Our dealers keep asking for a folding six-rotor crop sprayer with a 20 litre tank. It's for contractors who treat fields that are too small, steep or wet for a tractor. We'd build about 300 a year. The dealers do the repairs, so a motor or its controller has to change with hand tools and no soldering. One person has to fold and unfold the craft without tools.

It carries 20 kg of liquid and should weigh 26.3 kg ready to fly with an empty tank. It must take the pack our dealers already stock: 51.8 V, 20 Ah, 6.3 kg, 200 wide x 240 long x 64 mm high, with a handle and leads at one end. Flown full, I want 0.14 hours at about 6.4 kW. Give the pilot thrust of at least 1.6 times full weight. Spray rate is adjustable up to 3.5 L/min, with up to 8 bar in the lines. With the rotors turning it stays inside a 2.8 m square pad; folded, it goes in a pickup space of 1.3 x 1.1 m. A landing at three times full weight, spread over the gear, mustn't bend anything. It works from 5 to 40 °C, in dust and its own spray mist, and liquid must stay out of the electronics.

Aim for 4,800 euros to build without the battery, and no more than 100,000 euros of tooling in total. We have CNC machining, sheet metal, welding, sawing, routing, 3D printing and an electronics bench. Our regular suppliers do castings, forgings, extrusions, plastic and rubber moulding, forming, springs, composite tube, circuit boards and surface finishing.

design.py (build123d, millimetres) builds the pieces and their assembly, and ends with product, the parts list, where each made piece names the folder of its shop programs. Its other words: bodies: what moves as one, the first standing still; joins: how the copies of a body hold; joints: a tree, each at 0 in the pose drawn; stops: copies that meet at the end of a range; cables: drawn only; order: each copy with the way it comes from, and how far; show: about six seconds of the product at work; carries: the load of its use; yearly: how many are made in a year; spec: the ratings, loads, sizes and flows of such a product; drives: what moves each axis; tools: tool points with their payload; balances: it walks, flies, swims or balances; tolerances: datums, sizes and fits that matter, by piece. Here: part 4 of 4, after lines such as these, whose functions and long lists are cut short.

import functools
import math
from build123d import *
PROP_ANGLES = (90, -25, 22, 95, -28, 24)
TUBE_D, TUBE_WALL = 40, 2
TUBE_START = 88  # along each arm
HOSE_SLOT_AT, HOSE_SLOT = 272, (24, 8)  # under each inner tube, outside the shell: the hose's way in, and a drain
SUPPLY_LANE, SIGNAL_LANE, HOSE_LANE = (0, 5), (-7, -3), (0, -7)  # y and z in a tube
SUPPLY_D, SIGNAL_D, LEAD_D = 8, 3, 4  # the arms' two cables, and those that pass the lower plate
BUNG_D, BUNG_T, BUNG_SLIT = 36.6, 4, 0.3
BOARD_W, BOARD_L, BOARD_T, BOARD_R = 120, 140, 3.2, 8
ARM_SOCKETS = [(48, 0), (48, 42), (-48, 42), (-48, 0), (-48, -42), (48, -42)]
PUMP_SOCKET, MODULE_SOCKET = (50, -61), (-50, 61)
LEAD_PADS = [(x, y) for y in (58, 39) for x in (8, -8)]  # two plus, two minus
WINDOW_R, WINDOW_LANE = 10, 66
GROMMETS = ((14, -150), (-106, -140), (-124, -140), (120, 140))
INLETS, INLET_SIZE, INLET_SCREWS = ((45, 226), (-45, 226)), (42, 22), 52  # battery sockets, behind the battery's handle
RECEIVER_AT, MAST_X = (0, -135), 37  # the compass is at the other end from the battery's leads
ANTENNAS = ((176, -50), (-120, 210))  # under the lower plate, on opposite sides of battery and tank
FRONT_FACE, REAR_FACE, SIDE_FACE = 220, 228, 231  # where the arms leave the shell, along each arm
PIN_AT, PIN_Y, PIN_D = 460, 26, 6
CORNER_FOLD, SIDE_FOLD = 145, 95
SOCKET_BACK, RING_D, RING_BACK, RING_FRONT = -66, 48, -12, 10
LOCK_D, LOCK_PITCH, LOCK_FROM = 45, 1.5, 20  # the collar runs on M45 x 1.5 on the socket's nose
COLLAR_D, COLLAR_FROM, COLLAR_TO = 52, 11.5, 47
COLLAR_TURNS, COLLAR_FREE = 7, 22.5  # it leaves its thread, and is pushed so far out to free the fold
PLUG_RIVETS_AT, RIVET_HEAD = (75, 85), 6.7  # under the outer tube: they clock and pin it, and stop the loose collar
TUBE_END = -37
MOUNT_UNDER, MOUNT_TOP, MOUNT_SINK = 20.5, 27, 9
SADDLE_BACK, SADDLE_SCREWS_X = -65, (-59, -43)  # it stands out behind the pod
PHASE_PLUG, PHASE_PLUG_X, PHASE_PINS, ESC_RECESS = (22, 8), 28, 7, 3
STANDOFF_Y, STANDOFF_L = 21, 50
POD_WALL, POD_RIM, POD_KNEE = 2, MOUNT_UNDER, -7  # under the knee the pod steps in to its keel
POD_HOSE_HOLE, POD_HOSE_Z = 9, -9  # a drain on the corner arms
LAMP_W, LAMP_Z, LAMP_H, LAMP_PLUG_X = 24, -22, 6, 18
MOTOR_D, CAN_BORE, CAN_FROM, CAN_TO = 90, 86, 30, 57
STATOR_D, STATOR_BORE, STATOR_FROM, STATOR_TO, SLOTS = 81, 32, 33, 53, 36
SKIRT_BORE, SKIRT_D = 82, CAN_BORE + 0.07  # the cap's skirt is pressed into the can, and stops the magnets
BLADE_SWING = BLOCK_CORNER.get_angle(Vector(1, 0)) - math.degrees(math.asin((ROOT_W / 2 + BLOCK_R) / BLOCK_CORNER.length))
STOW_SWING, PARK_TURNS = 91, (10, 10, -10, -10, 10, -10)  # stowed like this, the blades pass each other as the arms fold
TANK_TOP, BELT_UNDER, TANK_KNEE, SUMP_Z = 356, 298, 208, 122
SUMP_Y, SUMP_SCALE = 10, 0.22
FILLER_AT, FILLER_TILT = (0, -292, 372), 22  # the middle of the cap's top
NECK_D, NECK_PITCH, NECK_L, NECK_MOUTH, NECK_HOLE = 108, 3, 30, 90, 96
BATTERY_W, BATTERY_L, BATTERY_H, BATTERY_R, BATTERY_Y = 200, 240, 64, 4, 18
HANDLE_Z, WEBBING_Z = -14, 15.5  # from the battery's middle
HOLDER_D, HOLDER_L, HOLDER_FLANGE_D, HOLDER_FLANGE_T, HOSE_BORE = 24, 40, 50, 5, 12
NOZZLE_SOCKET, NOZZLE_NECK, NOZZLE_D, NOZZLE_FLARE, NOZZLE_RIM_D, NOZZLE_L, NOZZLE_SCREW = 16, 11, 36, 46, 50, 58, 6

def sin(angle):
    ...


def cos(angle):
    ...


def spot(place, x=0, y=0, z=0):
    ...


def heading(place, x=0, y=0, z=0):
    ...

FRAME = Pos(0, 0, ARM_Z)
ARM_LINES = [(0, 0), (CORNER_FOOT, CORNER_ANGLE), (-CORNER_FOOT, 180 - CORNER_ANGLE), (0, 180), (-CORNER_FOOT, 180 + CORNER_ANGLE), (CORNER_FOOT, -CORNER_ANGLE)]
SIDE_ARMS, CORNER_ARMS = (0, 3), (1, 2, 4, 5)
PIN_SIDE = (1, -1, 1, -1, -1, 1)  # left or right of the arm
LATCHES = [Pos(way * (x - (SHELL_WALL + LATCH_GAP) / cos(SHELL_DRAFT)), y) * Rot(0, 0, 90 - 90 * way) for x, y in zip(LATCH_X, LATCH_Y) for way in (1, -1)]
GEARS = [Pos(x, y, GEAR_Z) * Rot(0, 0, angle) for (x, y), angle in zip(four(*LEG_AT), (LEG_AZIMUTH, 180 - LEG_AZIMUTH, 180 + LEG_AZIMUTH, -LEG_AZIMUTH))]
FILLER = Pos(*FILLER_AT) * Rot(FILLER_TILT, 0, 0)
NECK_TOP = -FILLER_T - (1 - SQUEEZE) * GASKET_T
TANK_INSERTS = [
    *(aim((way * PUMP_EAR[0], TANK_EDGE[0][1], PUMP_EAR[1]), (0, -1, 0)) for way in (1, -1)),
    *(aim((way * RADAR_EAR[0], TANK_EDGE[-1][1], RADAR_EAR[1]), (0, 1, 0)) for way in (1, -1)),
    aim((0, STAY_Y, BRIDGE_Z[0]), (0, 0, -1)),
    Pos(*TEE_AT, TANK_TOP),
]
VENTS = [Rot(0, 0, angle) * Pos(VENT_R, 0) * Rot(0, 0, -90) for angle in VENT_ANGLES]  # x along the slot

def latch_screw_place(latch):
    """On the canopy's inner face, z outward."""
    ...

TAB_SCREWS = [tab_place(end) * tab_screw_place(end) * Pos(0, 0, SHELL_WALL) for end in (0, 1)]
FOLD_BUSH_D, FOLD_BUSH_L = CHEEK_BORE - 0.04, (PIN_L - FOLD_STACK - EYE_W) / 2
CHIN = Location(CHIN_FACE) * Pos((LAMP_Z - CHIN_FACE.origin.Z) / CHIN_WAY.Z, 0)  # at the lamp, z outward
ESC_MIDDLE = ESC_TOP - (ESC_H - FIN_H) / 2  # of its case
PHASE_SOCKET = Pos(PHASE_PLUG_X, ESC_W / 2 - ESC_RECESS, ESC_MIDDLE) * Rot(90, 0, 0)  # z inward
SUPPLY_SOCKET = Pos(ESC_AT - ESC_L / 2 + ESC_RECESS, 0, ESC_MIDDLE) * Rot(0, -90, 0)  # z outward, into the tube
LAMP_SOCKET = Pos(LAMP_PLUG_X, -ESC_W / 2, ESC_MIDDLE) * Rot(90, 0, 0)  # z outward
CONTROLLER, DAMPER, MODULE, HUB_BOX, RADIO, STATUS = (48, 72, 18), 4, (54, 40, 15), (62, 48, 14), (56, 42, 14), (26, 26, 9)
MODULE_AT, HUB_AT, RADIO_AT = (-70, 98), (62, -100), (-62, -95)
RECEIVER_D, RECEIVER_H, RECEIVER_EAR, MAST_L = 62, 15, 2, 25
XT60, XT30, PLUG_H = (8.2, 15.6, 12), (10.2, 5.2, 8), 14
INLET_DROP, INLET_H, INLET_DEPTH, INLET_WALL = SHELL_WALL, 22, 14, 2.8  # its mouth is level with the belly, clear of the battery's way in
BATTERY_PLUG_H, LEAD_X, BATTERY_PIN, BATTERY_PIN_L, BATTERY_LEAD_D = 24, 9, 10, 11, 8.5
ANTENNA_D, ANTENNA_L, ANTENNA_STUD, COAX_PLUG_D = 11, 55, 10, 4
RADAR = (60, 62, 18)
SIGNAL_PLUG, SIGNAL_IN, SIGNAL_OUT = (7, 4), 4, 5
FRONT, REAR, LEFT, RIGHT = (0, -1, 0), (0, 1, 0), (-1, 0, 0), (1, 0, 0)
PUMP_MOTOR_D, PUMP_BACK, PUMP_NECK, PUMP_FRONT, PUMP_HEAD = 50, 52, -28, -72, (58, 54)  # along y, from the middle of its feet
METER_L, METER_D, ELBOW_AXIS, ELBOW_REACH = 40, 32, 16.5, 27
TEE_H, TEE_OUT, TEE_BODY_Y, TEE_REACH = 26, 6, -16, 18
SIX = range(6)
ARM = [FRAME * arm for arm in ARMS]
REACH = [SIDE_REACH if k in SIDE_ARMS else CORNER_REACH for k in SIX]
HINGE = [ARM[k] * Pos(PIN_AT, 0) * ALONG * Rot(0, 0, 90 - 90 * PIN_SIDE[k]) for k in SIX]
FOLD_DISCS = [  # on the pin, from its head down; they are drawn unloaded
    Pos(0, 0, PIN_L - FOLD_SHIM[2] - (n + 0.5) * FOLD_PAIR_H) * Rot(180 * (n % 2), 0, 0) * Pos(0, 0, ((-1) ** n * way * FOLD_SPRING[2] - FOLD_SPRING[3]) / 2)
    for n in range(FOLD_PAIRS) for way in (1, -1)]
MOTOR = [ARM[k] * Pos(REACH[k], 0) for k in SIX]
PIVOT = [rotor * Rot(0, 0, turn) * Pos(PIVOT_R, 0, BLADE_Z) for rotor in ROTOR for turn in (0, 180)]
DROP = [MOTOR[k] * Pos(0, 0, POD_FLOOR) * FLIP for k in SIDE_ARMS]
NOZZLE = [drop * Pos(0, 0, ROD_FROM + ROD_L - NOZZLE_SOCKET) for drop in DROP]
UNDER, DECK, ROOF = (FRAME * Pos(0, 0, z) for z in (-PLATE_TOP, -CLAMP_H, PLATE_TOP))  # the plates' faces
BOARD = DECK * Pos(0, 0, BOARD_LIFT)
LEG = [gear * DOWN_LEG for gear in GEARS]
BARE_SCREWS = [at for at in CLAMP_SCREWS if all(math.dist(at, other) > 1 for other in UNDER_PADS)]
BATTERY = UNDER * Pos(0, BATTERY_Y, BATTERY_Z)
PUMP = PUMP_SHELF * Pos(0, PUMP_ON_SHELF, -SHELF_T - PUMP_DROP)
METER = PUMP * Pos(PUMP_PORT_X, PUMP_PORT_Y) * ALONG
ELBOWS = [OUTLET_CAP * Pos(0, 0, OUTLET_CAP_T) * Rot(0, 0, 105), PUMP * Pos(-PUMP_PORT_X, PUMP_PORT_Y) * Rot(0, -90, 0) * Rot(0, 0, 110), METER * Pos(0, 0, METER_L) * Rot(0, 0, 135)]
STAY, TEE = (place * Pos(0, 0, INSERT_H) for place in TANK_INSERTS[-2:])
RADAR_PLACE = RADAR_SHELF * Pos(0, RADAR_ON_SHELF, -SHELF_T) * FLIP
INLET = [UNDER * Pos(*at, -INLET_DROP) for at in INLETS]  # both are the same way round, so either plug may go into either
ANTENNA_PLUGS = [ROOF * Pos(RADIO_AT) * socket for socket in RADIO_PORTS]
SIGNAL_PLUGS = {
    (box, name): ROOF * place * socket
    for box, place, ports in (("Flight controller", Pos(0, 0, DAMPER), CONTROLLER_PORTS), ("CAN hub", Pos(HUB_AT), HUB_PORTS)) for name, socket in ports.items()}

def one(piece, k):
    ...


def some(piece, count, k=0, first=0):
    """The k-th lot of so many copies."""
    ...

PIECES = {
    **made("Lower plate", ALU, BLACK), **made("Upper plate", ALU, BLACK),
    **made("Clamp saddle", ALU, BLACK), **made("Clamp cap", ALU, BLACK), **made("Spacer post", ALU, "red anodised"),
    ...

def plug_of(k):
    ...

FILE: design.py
def tube_of(k):
    return one("Side tube", SIDE_ARMS.index(k)) if k in SIDE_ARMS else one("Corner tube", CORNER_ARMS.index(k))


def blades_of(k):
    return some("Right blade" if k % 2 else "Left blade", 2, k // 2)


def drop_of(k):
    """What hangs under a pod, or closes it."""
    if k in CORNER_ARMS:
        return some("Pod screw", 2, CORNER_ARMS.index(k))
    n = SIDE_ARMS.index(k)
    return [one(piece, n) for piece in ("Rod holder", "Drop rod", "Nozzle body", "Nozzle fitting", "Valve seal", "Check valve", "Tip seal", "Spray tip")] + some("Holder screw", 2, n) + some("Rod screw", 2, n)


UP, DOWN = (0, 0, 1), (0, 0, -1)
BODIES, JOINS, JOINTS, STOPS, DRIVES = {"frame": ["Lower plate-1"]}, [], [], [], []
STOW, FOLD, UNSCREW, UNLOCK, PARK = {}, {}, {}, {}, {}
COLLAR_TRAVEL = PLUG_RIVETS_AT[0] - RIVET_HEAD / 2 - COLLAR_TO
for k in SIX:
    arm, collar, rotor, fold = (f"{name} {k + 1}" for name in ("arm", "collar", "rotor", "fold"))
    BODIES[arm] = [
        plug_of(k), tube_of(k), one("Dowel", k), one("Tube strap", k), *some("Strap screw", 4, k), *some("Controller screw", 2, k), *some("Pod standoff", 2, k), *some("Motor screw", 4, k),
        *some("Rivet", 2, k, 12), *some("Bearing outer ring", 2, k), *drop_of(k),
        *(one(piece, k) for piece in ("Motor mount", "Speed controller", "Phase plug", "Controller plug", "Lamp plug", "Pod", "Pod lamp", "Motor base", "Wave washer", "Stator"))]
    BODIES[collar] = [one("Lock collar", k), one("Collar ring", k)]
    BODIES[rotor] = [
        *(one(piece, k) for piece in ("Rotor cap", "Rotor can", "Magnet ring", "Motor shaft", "Circlip", "Hub", "Hub strap")),
        *some("Bearing inner ring", 2, k), *some("Hub screw", 4, k), *some("Pivot post", 2, k), *some("Blade washer", 4, k), *some("Blade spring", 2, k), *some("Blade bolt", 2, k)]
    JOINS += [
        [one("Inner tube", k), one("Hinge socket", k), "glue"], [tube_of(k), plug_of(k), "glue"], [one("Root seal", k), one("Inner tube", k), "press"], [one("Tube bung", k), one("Inner tube", k), "press"],
        [one("Dowel", k), one("Motor mount", k), "press"],
        [one("Tube strap", k), tube_of(k), "clamp"],
        [one("Pod lamp", k), one("Pod", k), "glue"], [one("Stator", k), one("Motor base", k), "glue"], [one("Magnet ring", k), one("Rotor can", k), "glue"],
        [one("Rotor can", k), one("Rotor cap", k), "press"], [one("Motor shaft", k), one("Rotor cap", k), "press"], *([post, one("Hub", k), "press"] for post in some("Pivot post", 2, k)),
        [one("Bearing outer ring", 2 * k), one("Motor base", k), "press"], *([ring, one("Motor shaft", k), "press"] for ring in some("Bearing inner ring", 2, k)),
        *([one(plug, k), one("Speed controller", k), "press"] for plug in ("Phase plug", "Controller plug", "Lamp plug")),
        [one("Arm socket", k), "Power board-1", "solder"], [one("Arm plug", k), one("Arm socket", k), "press"]]  # every plug is held by its sprung contacts, and pulls out by hand
    # to stow, the hub stands across the arm and both blades point back along it
    park = (ARM_LINES[k][1] + 90 - PROP_ANGLES[k] + 90) % 180 - 90 + PARK_TURNS[k]
    side = round(sin(PROP_ANGLES[k] + park - ARM_LINES[k][1]))
    stow = {f"blade {k + 1}{letter}": way * side * STOW_SWING for letter, way in (("a", 1), ("b", -1))}
    STOW.update(stow)
    PARK[rotor], FOLD[fold] = park, SIDE_FOLD if k in SIDE_ARMS else CORNER_FOLD
    UNSCREW.update({f"{collar}.turn": 360 * COLLAR_TURNS, f"{collar}.slide": LOCK_PITCH * COLLAR_TURNS})
    UNLOCK[f"{collar}.slide"] = COLLAR_FREE
    JOINTS += [
        # the collar locks the open arm; the disc springs squeeze its eye between the bushes, and keep a folded one where it is put
        {"name": fold, "type": "hinge", "on": "frame", "moves": arm, "at": spot(HINGE[k], y=PIN_Y), "axis": (0, 0, PIN_SIDE[k]), "range": [0, FOLD[fold]],
         "after": {f"{collar}.slide": COLLAR_FREE, rotor: park, **stow}, "holds_by": [one("Fold bush", 2 * k), plug_of(k)]},
        # a union nut: it turns and slides on the arm's tube, and folds with it; its thread is on the frame's socket
        {"name": collar, "type": "turn-slide", "on": arm, "moves": collar, "at": spot(HINGE[k]), "axis": heading(ARM[k], 1), "range": [0, COLLAR_TRAVEL], "holds_by": [one("Collar ring", k), tube_of(k)]},
        {"name": rotor, "type": "hinge", "on": arm, "moves": rotor, "at": spot(MOTOR[k], z=STATOR_FROM), "axis": UP}]
    STOPS += [{"joint": fold, "at": angle, "between": [plug_of(k), one("Hinge socket", k)]} for angle in (0, FOLD[fold])]
    STOPS += [{"joint": f"{collar}.slide", "at": end, "between": [one("Lock collar", k), copy]} for end, copy in ((0, plug_of(k)), (COLLAR_TRAVEL, one("Rivet", 12 + 2 * k)))]
    DRIVES += [{"joint": rotor, "by": [one("Stator", k), one("Magnet ring", k)], "rated": 3.5, "peak": 7, "speed": 3900 * 6, "brake": False}]  # direct drive, 0.095 N m an ampere
    for i, (letter, copy) in enumerate(zip("ab", blades_of(k))):
        name = f"blade {k + 1}{letter}"
        plate, bush = (one(piece, 2 * k + i) for piece in ("Root plate", "Blade bush"))
        BODIES[name] = [copy, plate, bush]
        JOINS += [[bush, plate, "press"], [copy, plate, "overmould"], [copy, bush, "overmould"]]
        JOINTS += [{"name": name, "type": "hinge", "on": rotor, "moves": name, "at": spot(PIVOT[2 * k + i]), "axis": UP, "range": [-BLADE_SWING, BLADE_SWING], "holds_by": [one("Blade washer", 4 * k + 2 * i + 1), copy]}]
        STOPS += [{"joint": name, "at": angle, "between": [copy, one("Hub", k)]} for angle in (-BLADE_SWING, BLADE_SWING)]

SEAM_SEALS = ["Nose seal-1", *some("Front seal", 2), *some("Rear seal", 2), "Tail seal-1"]
CANOPY_FITTINGS = ["Lamp window-1", "Nose tab-1", "Tail tab-1"]
BODIES["filler"] = ["Filler cap-1", "Filler gasket-1", "Breather-1"]
JOINTS += [{"name": "filler", "type": "screw", "on": "frame", "moves": "filler", "at": FILLER_AT, "axis": heading(FILLER, z=1), "pitch": NECK_PITCH, "range": [0, 8 * 360], "comes_out": True}]
JOINS += [
    *([copy, "Canopy-1", "glue"] for copy in CANOPY_FITTINGS), ["Belly-1", "Lower plate-1", "glue"],
    ["Filler gasket-1", "Filler cap-1", "snap"], ["Outlet gasket-1", "Outlet cap-1", "snap"], ["Breather-1", "Filler cap-1", "snap"],
    *([grommet, "Lower plate-1", "snap"] for grommet in some("Grommet", len(GROMMETS))), *([seal, "Belly-1", "glue"] for seal in SEAM_SEALS),
    *([copy, "Tank-1", "weld"] for copy in ["Filler neck-1", "Outlet spigot-1", *some("Tank sleeve", 4), *some("Tank insert", len(TANK_INSERTS))]),
    *([one("Foot pad", i), one("Skid", i // 2), "glue"] for i in range(4)), *([one("Battery plug", i), one("Battery socket", i), "press"] for i in (0, 1)),
    *([one("Small socket", i), "Power board-1", "solder"] for i in (0, 1)), *([one("Small plug", i), one("Small socket", i), "press"] for i in (0, 1)),
    *([one("Signal plug", n), f"{box}-1", "press"] for n, (box, _) in enumerate(SIGNAL_PLUGS)),
    *([f"{box}-1", "Upper plate-1", "glue"] for box in ("Controller damper", "Power module", "CAN hub", "Radio receiver")),  # foam tape
    *([stud, "Battery tray-1", "press"] for stud in some("Strap stud", 2)), *([plug, "Radio receiver-1", "press"] for plug in some("Antenna plug", 2)),
    ["Flight controller-1", "Controller damper-1", "glue"], ["Status lamp-1", "Flight controller-1", "glue"]]


def put(copies, way=None, travel=None):
    return {"put": [copies] if isinstance(copies, str) else copies, **({"from": way, "travel": travel} if way else {})}


def group(name, steps, way, travel):
    """Built aside, and then put in as one."""
    return [{"group": name, "steps": steps}, put(f"@{name}", way, travel)]


def motor_steps(k):
    """The bell is finished and balanced aside. A sleeve backs the lower inner ring while the shaft goes through it."""
    (low, high), (low_in, high_in) = some("Bearing outer ring", 2, k), some("Bearing inner ring", 2, k)
    bell = [put(one("Rotor cap", k)), put(one("Motor shaft", k), UP, 45), put(one("Rotor can", k), DOWN, 10), put(one("Magnet ring", k), DOWN, 30), put([high, high_in], DOWN, 30)]
    return [
        put(one("Motor base", k)), put([low, low_in], DOWN, 15), put(one("Wave washer", k), UP, 12), put(one("Stator", k), UP, 30),
        *group(f"bell {k + 1}", bell, UP, 35), put(one("Circlip", k), DOWN, 10)]


def fold_steps(k):
    """The bushes go into the cheeks from inside the slot, and the eye between them; the pin comes with its springs on."""
    out, aside = heading(ARM[k], 1), heading(HINGE[k], y=20)
    upper, lower = some("Fold shim", 2, k)
    stack = [put(one("Hinge pin", k)), *(put(ring, DOWN, 52) for ring in (upper, *some("Fold spring", len(FOLD_DISCS), k), lower))]
    return [
        *({"put": [bush], "path": [(0, 0, -way * FOLD_BUSH_L), aside]} for bush, way in zip(some("Fold bush", 2, k), (1, -1))), put(plug_of(k), out, 50),
        *group(f"pin {k + 1}", stack, UP, 45), put(one("Hinge washer", k), DOWN, 12), put(one("Hinge nut", k), DOWN, 15)]


def arm_steps(k):
    """The cables are threaded from the root, plug first. That plug is mated outside the tube's end, and goes back in with the controller."""
    out, back = heading(ARM[k], 1), heading(ARM[k], -1)
    collar = [put(one("Lock collar", k)), put(one("Collar ring", k), back, 40)]
    mount = [put(one("Motor mount", k)), put(one("Dowel", k), UP, 15), *group(f"motor {k + 1}", motor_steps(k), UP, 20), put(some("Motor screw", 4, k), DOWN, 35)]
    return [
        put(one("Inner tube", k)), put(one("Root seal", k), back, 160), put(one("Hinge socket", k), out, 65), put(some("Rivet", 2, k), UP, 15),
        *fold_steps(k), put(tube_of(k), out, 60), *group(f"union {k + 1}", collar, out, 370), put(some("Rivet", 2, k, 12), DOWN, 15),
        *group(f"mount {k + 1}", mount, UP, 60), put(one("Tube strap", k), DOWN, 35), put(some("Strap screw", 4, k), DOWN, 25),
        {"group": f"controller {k + 1}", "steps": [put(one("Speed controller", k)), put(one("Controller plug", k), back, 15)]},
        {"put": [f"@controller {k + 1}"], "path": [heading(ARM[k], 12), (0, 0, -50)]},
        put(some("Controller screw", 2, k), DOWN, 45), put(one("Phase plug", k), heading(ARM[k], y=1), 20), put(one("Lamp plug", k), heading(ARM[k], y=-1), 10), put(some("Pod standoff", 2, k), DOWN, 50), put(one("Tube bung", k), back, 10),
        *group(f"pod {k + 1}", [put(one("Pod", k)), put(one("Pod lamp", k), heading(MOTOR[k] * CHIN, z=-1), 30)], DOWN, 60),
        *([put(drop_of(k), DOWN, 12)] if k in CORNER_ARMS else [])]


def drop_steps(n):
    out = heading(DROP[n], 1)
    nozzle = [put(one("Nozzle body", n)), put(one("Nozzle fitting", n), UP, 25), *(put(one(piece, n), DOWN, 40) for piece in ("Valve seal", "Check valve", "Tip seal", "Spray tip"))]
    return [
        put(one("Rod holder", n), DOWN, 15), put(some("Holder screw", 2, n), DOWN, 45), put(one("Drop rod", n), DOWN, 30), put(one("Rod screw", 2 * n), out, 15),
        *group(f"nozzle {n + 1}", nozzle, DOWN, 25), put(one("Rod screw", 2 * n + 1), out, 15)]


def leg_steps(n):
    bracket, foot = (one(f"{'Right' if n % 2 else 'Left'} {piece}", n // 2) for piece in ("bracket", "foot"))
    down, out = heading(LEG[n], 1), heading(LEG[n], z=1)
    return [
        put(bracket, DOWN, 30), put(some("Bracket screw", 3, n), DOWN, 30),
        *group(f"leg {n + 1}", [put(one("Leg", n)), put(foot, down, 55), put(some("Leg screw", 4, n)[1:], out, 15)], down, 55), put(one("Leg screw", 4 * n), out, 15)]


def propeller_steps(k):
    washers = some("Blade washer", 4, k)
    blades = [
        step for copy, plate, bush in zip(blades_of(k), some("Root plate", 2, k), some("Blade bush", 2, k))
        for step in group(f"whole {copy}", [put(plate), put(bush, UP, 12), put(copy, UP, 15)], UP, 35)]  # each blade is moulded over its plate and bush
    return [
        *group(f"hub {k + 1}", [put(one("Hub", k)), put(some("Pivot post", 2, k), DOWN, 25)], UP, 15), put(some("Hub screw", 4, k), UP, 25),
        put(washers[::2], UP, 20), *blades, put(washers[1::2], UP, 10), put(some("Blade spring", 2, k), UP, 10), put(one("Hub strap", k), UP, 10), put(some("Blade bolt", 2, k), UP, 15)]


PUMP_STEPS = [put("Pump-1"), put("Elbow-2", LEFT, 15), put("Flow meter-1", RIGHT, 15), put("Elbow-3", RIGHT, 15)]
TANK_STEPS = [
    put("Tank-1"), put("Filler neck-1", heading(FILLER, z=1), 10), put("Outlet spigot-1", DOWN, 10),
    put(some("Tank sleeve", 4), DOWN, 110), *(put(one("Tank insert", n), heading(place, z=1), 20) for n, place in enumerate(TANK_INSERTS)),
    put("Strainer-1", DOWN, 45), *group("outlet", [put("Outlet cap-1"), put("Outlet gasket-1", UP, 22), put("Elbow-1", DOWN, 15)], DOWN, 25),
    put("Pump stay-1", DOWN, 15), put("Pump bracket-1", DOWN, 60), put(some("Tank screw", 2), FRONT, 20), put("Spacer screw-5", DOWN, 25),
    *group("pump", PUMP_STEPS, DOWN, 30), put(some("Pump screw", 4), DOWN, 70), put(some("Pump nut", 4), UP, 8),
    *group("radar", [put("Radar bracket-1"), put("Height radar-1", DOWN, 15), put(some("Radar screw", 4), DOWN, 25)], REAR, 20), put(some("Tank screw", 2, 1), REAR, 20),
    put(some("Tank hanger", 4) + ["Hose tee-1"], UP, 15), put("Tank screw-5", UP, 30), put(some("Tank bolt", 4), UP, 100),
    *(put(some(piece, 4), DOWN, 110) for piece in ("Tank spacer", "Tank washer", "Tank nut")), put(some("Hanger spacer", 4), UP, 10)]
TOP_STEPS = [put("Upper plate-1"), put(some("Canopy bracket", 4), DOWN, 15), put(some("Canopy screw", 4), UP, 12), put(some("Receiver mast", 2), UP, 10), put(some("Plate nut", 2, 4), DOWN, 8)]

ORDER = [
    put("Lower plate-1"), put(some("Clamp saddle", 12), UP, 15), put(some("Saddle screw", len(BARE_SCREWS)), DOWN, 18), put(some("Grommet", len(GROMMETS)), UP, 12),
    put(some("Battery socket", 2), UP, 15), put(some("Socket screw", 4), UP, 14), put(some("Board standoff", 4), UP, 12), put(some("Plate nut", 8), DOWN, 12),
    put(some("Battery rail", 2), DOWN, 10), put(some("Rail screw", 4), UP, 12),
    *group("board", [put("Power board-1"), put(some("Arm socket", 6) + some("Small socket", 2), UP, 10)], UP, 30), put(some("Board screw", 4), UP, 15),
    put(some("Spacer post", 8), UP, 30), put("Belly-1", DOWN, 60), put(some("Post screw", 4, 3), DOWN, 18), put(some("Antenna", 2), DOWN, 15), put(some("Antenna nut", 2), UP, 12),
    *group("tray", [put("Battery tray-1"), put("Strap stud-1", LEFT, 15), put("Strap stud-2", RIGHT, 15)], DOWN, 15), put(some("Post screw", 4, 2), DOWN, 85),
    *(step for n in range(4) for step in leg_steps(n)), put(some("Skid", 2), DOWN, 15), put(some("Skid screw", 8), DOWN, 18), put(some("Foot pad", 4), DOWN, 10),
    *(step for k in SIX for step in group(f"whole arm {k + 1}", arm_steps(k), UP, 60)), put(some("Clamp cap", 12), UP, 30),
    *group("top", TOP_STEPS, UP, 40), put(some("Clamp bolt", 24) + some("Key screw", 6) + some("Post screw", 8), UP, 40), put(some("Arm plug", 6) + some("Small plug", 2), UP, 50),
    put(["Controller damper-1", "Power module-1", "CAN hub-1", "Radio receiver-1"], UP, 15), put(["Flight controller-1", "Satellite receiver-1"], UP, 25),
    put(["Status lamp-1", *some("Receiver screw", 2)], UP, 25), *(put(one("Signal plug", n), heading(place, z=1), 10) for n, place in enumerate(SIGNAL_PLUGS.values())),
    *(put(one("Antenna plug", n), heading(place, z=1), 10) for n, place in enumerate(ANTENNA_PLUGS)),
    *group("tank", TANK_STEPS, DOWN, 430), *(put(some("Hanger screw", 2, n), heading(LEG[n], z=1), 20) for n in range(4)),
    *({"put": [one("Spacer screw", n)], "path": [(0, 0, -25), heading(gear, y=150 if n % 2 else -150)]} for n, gear in enumerate(GEARS)),
    *(step for n in (0, 1) for step in drop_steps(n)), put(SEAM_SEALS, UP, 30),
    *group("canopy", [put("Canopy-1"), put("Lamp window-1", UP, 10), put("Nose tab-1", REAR, 20), put("Tail tab-1", FRONT, 20)], UP, 100),
    *(put(one("Canopy screw", 4 + n), heading(latch_screw_place(latch), z=1), 12) for n, latch in enumerate(LATCHES)), *(put(one("Tab screw", n), heading(place, z=1), 12) for n, place in enumerate(TAB_SCREWS)),
    *(step for k in SIX for step in propeller_steps(k)),
    *group("filler", [put("Filler cap-1"), put("Breather-1", heading(FILLER, z=1), 12), put("Filler gasket-1", heading(FILLER, z=-1), 28)], heading(FILLER, z=1), 25),
    put("Battery-1", REAR, 400), {"put": ["Battery strap-1"], "in_place": "tied"}, put("Strap nut-1", RIGHT, 12), put("Strap nut-2", LEFT, 12),
    {"put": some("Battery plug", 2), "path": [(0, 0, -INLET_DEPTH - 2), (0, 80, 0)]}]


# Rails
#   51.8 V from the battery, whose protection board trips on a short; 128 A in hover and 333 A for seconds.
#     Two 6 AWG pairs and two 180 A anti-spark plugs (the isolators) share it, 167 A each at the peak, to the coated power board.
#     The plugs are keyed and wired alike, with plus on the left; the battery has the female halves, and they mate in sight under the tail.
#     Each speed controller, 21 A in hover and limited to 55 A, which is 150 N of thrust: a sleeved 12 AWG pair through the arm, with an XT60 at each end.
#       Its three phases, 74 A at peak torque and part voltage: the stator's own leads, in glass-braid sleeves, and a keyed 80 A plug in the pod.
#     Pump with its own driver, 2.3 A: 5 A fuse, XT30. Power module, 0.5 A: 2 A fuse, XT30.
#   5 V 3 A from the power module: flight controller, and from it satellite receiver, radio receiver, status lamp and flow meter.
#   12 V 2 A from the power module: CAN hub, and from it the height radar.
#   5 V from each speed controller: its pod lamp.
# Signals: the flight controller sends PWM to each speed controller and to the pump, and counts the flow meter's pulses.
#   Each unit's own lead ends in a keyed plug at the flight controller or the CAN hub.
#   The radio receiver has a coax to each of its two antennas, and listens to the better one.
# There are no brakes, encoders or stop button: the pilot stops the motors by radio, and the plugs cut the supply.
def at(place, point, way, body="frame"):
    return [body, spot(place, *point), heading(place, *Vector(way).normalized())]


def cable(d, finish, *through):
    return {"d": d, "finish": finish, "through": list(through)}


COIL_FROM, COIL_R, COIL_PITCH, COIL_TURNS = 125, 11, 80, 3  # 77 mm of slack, of which a fold takes 60


def coiled(k, y, z, skip=0):
    """Coiled in the inner tube, but for its first turns, and straight on through the bore of the fold."""
    phase = math.degrees(math.atan2(z, y))
    quarters = [(COIL_FROM + COIL_PITCH * n / 4, phase + 90 * n) for n in range(4 * skip + bool(skip), 4 * COIL_TURNS + 1)]
    return [
        *(at(ARM[k], (x, COIL_R * cos(a), COIL_R * sin(a)), (COIL_PITCH / math.tau, -COIL_R * sin(a), COIL_R * cos(a))) for x, a in quarters),
        *(at(ARM[k], (x, y, z), RIGHT) for x in (PIN_AT + SOCKET_BACK + 10, PIN_AT - 20)),
        *(at(ARM[k], (x, y, z), RIGHT, f"arm {k + 1}") for x in (PIN_AT + COLLAR_TO, REACH[k] + SADDLE_BACK - 30))]


def through_arm(k, y, z):
    return [*(at(ARM[k], (TUBE_START + x, y, z), RIGHT) for x in (0, BUNG_T)), *coiled(k, y, z)]


def through_grommet(n):
    return [at(DECK * Pos(GROMMETS[n]), (0, 0, z), DOWN) for z in (3, -8)]


def from_plug(box, name):
    return at(SIGNAL_PLUGS[box, name], (0, 0, SIGNAL_OUT), UP)


def to_plug(box, name):
    return at(SIGNAL_PLUGS[box, name], (0, 0, SIGNAL_OUT), DOWN)


WIRE, RED_WIRE, HOSE = "black rubber", "red rubber", "clear"
WORLD = Pos()
PLUG_Z = BOARD_T + XT60[2] + PLUG_H - 5
PHASE_LANES = ((9, 4, 2, 0), (5, 0, -2, 0), (1, 0, 2, -3.5))  # along the vent; outward and up as they pass the standoff; outward at the plug
CABLES = []
for k in SIX:
    arm, (x, y) = f"arm {k + 1}", ARM_SOCKETS[k]
    way, row = math.copysign(1, x), y * 0.7 - 9 * (y == 0)
    CABLES += [
        cable(SUPPLY_D, WIRE, at(BOARD, (x + way * XT60[0] / 2, y, PLUG_Z), (way, 0, 0)), *([at(FRAME, (way * 104, y, 5), (way, 0, 0))] if y else []),
              *through_arm(k, *SUPPLY_LANE), at(MOTOR[k] * SUPPLY_SOCKET, (0, 3 * way, PLUG_H), DOWN, arm)),
        cable(SIGNAL_D, "white rubber", from_plug("Flight controller", arm), at(ROOF, (way * WINDOW_LANE, row, -2), DOWN), *([at(FRAME, (way * 104, y * 0.9, -4), (way, 0, 0))] if y else []),
              *through_arm(k, way * SIGNAL_LANE[0], SIGNAL_LANE[1]), at(MOTOR[k] * SUPPLY_SOCKET, (0, -4 * way, PLUG_H), DOWN, arm)),
        # the lamp's lead goes round the controller's front and over the pod's rib, so it is long enough to lower the pod and unplug it
        cable(2, WIRE, at(MOTOR[k] * LAMP_SOCKET, (0, 0, SIGNAL_OUT), UP, arm), at(MOTOR[k], (36, -28, 6), RIGHT, arm), at(MOTOR[k], (49, -17, -1), (0, 1, -0.3), arm),
              at(MOTOR[k] * CHIN, (LAMP_H / 2 + 2, 0, -POD_WALL - 2), LEFT, arm))]
    for along, out, rise, end in PHASE_LANES:
        CABLES += [cable(
            3.5, RED_WIRE, *(at(MOTOR[k] * VENTS[0], (along, 0, z), DOWN, arm) for z in (STATOR_FROM - 2.5, MOUNT_UNDER + 2)), at(MOTOR[k], (0, STANDOFF_Y + 5.5 + out, ESC_MIDDLE + rise), RIGHT, arm),
            at(MOTOR[k] * PHASE_SOCKET, (-PHASE_PLUG[0] / 2, rise * (end == 0), 2 - PLUG_H - end), RIGHT, arm))]
for n, way in enumerate((1, -1)):
    for finish, pole, lane, arch, pad in ((RED_WIRE, -1, 10, 38, LEAD_PADS[n]), (WIRE, 1, 22, 44, LEAD_PADS[2 + n])):
        x = pole * LEAD_X
        CABLES += [
            cable(BATTERY_LEAD_D, finish, *(at(BATTERY, (way * 68 + x, BATTERY_L / 2 + y, HANDLE_Z), REAR) for y in (0, 30)), at(INLET[n], (x, 0, -BATTERY_PLUG_H), UP)),
            cable(BATTERY_LEAD_D, finish, at(INLET[n], (x, -INLET_SIZE[1] / 2, INLET_H - 5), FRONT), at(DECK, (way * (lane + 18), 150, arch - 24 + 4 * pole), (-way * 0.3, -1, 0.2)),
                  at(DECK, (way * lane, pad[1] + 28, arch), (-way * 0.2, -1, 0)), at(BOARD, (*pad, BOARD_T), DOWN))]
for n, k in enumerate(SIDE_ARMS):  # the hoses stay under the shell, where they have slack too, and enter their arms outside it
    way, arm = 1 - 2 * n, f"arm {k + 1}"
    across = [at(UNDER, (70, -118, -16), LEFT), at(UNDER, (-88, -118, -16), LEFT)] if n else []
    CABLES += [cable(
        6, HOSE, at(TEE, (way * TEE_OUT, TEE_BODY_Y, TEE_H), UP), *across, at(UNDER, (way * 118, -88, -18), REAR), at(UNDER, (way * 160, 24, -18), (way, 0, 0)),
        at(ARM[k], (SIDE_FACE, 0, -40), (1, -0.1, 0.15)), at(ARM[k], (HOSE_SLOT_AT, 0, TUBE_WALL / 2 - TUBE_D / 2), (1, 0, 0.7)), *coiled(k, *HOSE_LANE, skip=2),
        at(MOTOR[k], (TUBE_END, 0, POD_HOSE_Z), RIGHT, arm), at(DROP[n], (0, 0, -3), UP, arm), at(DROP[n], (0, 0, HOLDER_L), UP, arm), at(NOZZLE[n], (0, 0, NOZZLE_SOCKET - 19), UP, arm))]
CABLES += [
    # suction and pressure hoses
    cable(10, HOSE, at(ELBOWS[0], (ELBOW_REACH, 0, ELBOW_AXIS), RIGHT), at(WORLD, (-50, -150, 110), (-0.1, -1, 0.35)), at(ELBOWS[1], (ELBOW_REACH, 0, ELBOW_AXIS), LEFT)),
    cable(10, HOSE, at(ELBOWS[2], (ELBOW_REACH, 0, ELBOW_AXIS), RIGHT), at(WORLD, (102, -205, 300), (0, 0.15, 1)), at(TEE, (0, TEE_BODY_Y - TEE_REACH, 9), REAR)),
    # pump supply, pump signal, flow meter and radar
    cable(LEAD_D, RED_WIRE, at(BOARD, (PUMP_SOCKET[0], PUMP_SOCKET[1] - XT30[1] / 2, PLUG_Z - 4), FRONT), at(FRAME, (30, -120, 6), (-0.6, -1, 0)), *through_grommet(0),
          at(WORLD, (52, -168, 368), RIGHT), at(WORLD, (112, -168, 412), RIGHT), at(WORLD, (130, -176, 385), (0, -0.2, -1)), at(WORLD, (112, -184, 200), DOWN), at(PUMP, (75, 44, 0), LEFT), at(PUMP, (PUMP_MOTOR_D / 2, 44, 0), LEFT)),
    cable(LEAD_D, WIRE, from_plug("Flight controller", "pump"), at(ROOF, (-28, -64, 12), LEFT), at(ROOF, (-56, -64, -3), (-0.5, -0.15, -1)), at(FRAME, (-84, -110, 4), (-0.6, -1, 0)), *through_grommet(1),
          at(WORLD, (-103, -165, 365), DOWN), at(WORLD, (-100, -178, 195), DOWN), at(PUMP, (-70, 44, 0), RIGHT), at(PUMP, (-PUMP_MOTOR_D / 2, 44, 0), RIGHT)),
    cable(LEAD_D, WIRE, from_plug("Flight controller", "meter"), at(ROOF, (-32, -57, 13), LEFT), at(ROOF, (-66, -57, -3), (-0.5, -0.15, -1)), at(FRAME, (-100, -110, 4), (-0.6, -1, 0)), *through_grommet(2),
          at(WORLD, (-112, -165, 365), DOWN), at(WORLD, (-108, -178, 185), DOWN), at(PUMP, (0, 30, -38), (1, -0.3, 0)), at(METER, (0, 13, METER_L / 2 - 1), FRONT)),
    cable(LEAD_D, WIRE, from_plug("CAN hub", "radar"), at(ROOF, (WINDOW_LANE + 8, -52, -2), (0.2, 1, -0.7)), at(FRAME, (80, -20, 18), REAR), at(FRAME, (80, 60, 18), REAR), at(FRAME, (104, 120, 6), (0.5, 1, -0.4)), *through_grommet(3),
          at(WORLD, (120, 185, 376), REAR), at(WORLD, (120, 240, 340), DOWN), at(WORLD, (90, 272, 222), (-0.6, 0, -1)), at(RADAR_PLACE, (-RADAR[0] / 2, 0, 11), RIGHT)),
    # between the modules
    cable(4, RED_WIRE, at(BOARD, (MODULE_SOCKET[0] - XT30[0] / 2, MODULE_SOCKET[1], PLUG_Z - 4), LEFT), at(ROOF, (-74, 57, -5), UP), at(ROOF, (-74, MODULE_AT[1] - MODULE[1] / 2, 10), REAR)),
    cable(4, WIRE, at(ROOF, (MODULE_AT[0] + MODULE[0] / 2, MODULE_AT[1] - 10, 8), RIGHT), to_plug("Flight controller", "module")),
    cable(4, WIRE, at(ROOF, (MODULE_AT[0] + MODULE[0] / 2, MODULE_AT[1] + 6, 8), RIGHT), at(ROOF, (92, 30, 8), FRONT), to_plug("CAN hub", "module")),
    cable(4, WIRE, from_plug("CAN hub", "controller"), to_plug("Flight controller", "hub")),
    cable(3, WIRE, at(ROOF, (RADIO_AT[0] + RADIO[0] / 2, RADIO_AT[1], 7), RIGHT), to_plug("Flight controller", "radio")),
    cable(4, WIRE, at(ROOF, (RECEIVER_AT[0], RECEIVER_AT[1] + RECEIVER_D / 2, MAST_L + 4), REAR), to_plug("Flight controller", "receiver")),
    cable(2.5, WIRE, at(UNDER, (*ANTENNAS[0], ANTENNA_STUD), UP), at(FRAME, (145, -42, 20), LEFT), at(FRAME, (60, -80, 20), (-1, -0.5, 0)), at(FRAME, (-55, -158, 14), LEFT),
          at(ROOF, (-78, -146, -1), (-0.3, 0.8, 1)), at(ANTENNA_PLUGS[0], (0, 0, SIGNAL_OUT), DOWN)),
    cable(2.5, WIRE, at(UNDER, (*ANTENNAS[1], ANTENNA_STUD), UP), *(at(ROOF, (ANTENNAS[1][0], y, 8), FRONT) for y in (180, -70)), at(ANTENNA_PLUGS[1], (0, 0, SIGNAL_OUT), DOWN)),
    cable(2, WIRE, at(ROOF, (8, 5 + STATUS[1] / 2, DAMPER + CONTROLLER[2] + 6), REAR), at(ROOF, (8, 54, 21), DOWN), to_plug("Flight controller", "lamp"))]

TANK_BAR, PUMP_BAR = 0.03, 8  # the tank breathes, and bears only its head of liquid
ELBOW_MOUTHS = [spot(elbow, ELBOW_REACH - 2, 0, ELBOW_AXIS) for elbow in ELBOWS]
FLOWS = [
    {"of": "water", "bar": TANK_BAR, "in": spot(FILLER, z=NECK_TOP - 10), "out": ELBOW_MOUTHS[0], "bore": 4},
    {"of": "water", "bar": PUMP_BAR, "in": ELBOW_MOUTHS[1], "out": ELBOW_MOUTHS[2], "bore": 6},
    *({"of": "water", "bar": PUMP_BAR, "in": spot(nozzle, z=NOZZLE_SOCKET - 17), "out": spot(nozzle, z=NOZZLE_L - 2.5), "bore": 1} for nozzle in NOZZLE)]
RUN = {f"rotor {k + 1}": PARK[f"rotor {k + 1}"] + (-1) ** k * 3 * 360 for k in SIX}
BELL_FIT = (0, 0, (STATOR_TO + CAN_TO) / 2)  # this press carries the motor's torque, and has to stay tight in the cold
TOLERANCES = {piece: {"features": [{"at": BELL_FIT, "d": d, "size": band}]} for piece, d, band in (("Rotor cap", SKIRT_D, "js6"), ("Rotor can", CAN_BORE, "JS6"))}
product = {
    "name": "Folding hexacopter crop sprayer, 20 L",
    "yearly": 300,
    "pieces": PIECES,
    "bodies": BODIES,
    "joins": JOINS,
    "tolerances": TOLERANCES,
    "joints": JOINTS,
    "stops": STOPS,
    "drives": DRIVES,
    "tools": [{"on": "Tank-1", "at": (0, SUMP_Y, BELT_UNDER - 30), "payload_kg": 20}],
    "balances": True,  # it flies
    "carries": [{"on": ["Tank-1"], "newtons": 200}],
    "cables": CABLES,
    "order": ORDER,
    "show": [
        {"move": RUN, "seconds": 3, "steady": True}, {"move": {**STOW, **UNSCREW}, "seconds": 1}, {"move": UNLOCK, "seconds": 0.4},
        *({"move": {f"fold {k + 1}": FOLD[f"fold {k + 1}"] for k in arms}, "seconds": 1.2} for arms in (CORNER_ARMS, SIDE_ARMS))],
    "spec": {
        "grams": 20000 + 6300, "volts": 51.8, "watts": 6400, "run_hours": 0.14,
        "loads": [{"in": "Tank-1", "bar": TANK_BAR}], "flows": FLOWS},
}
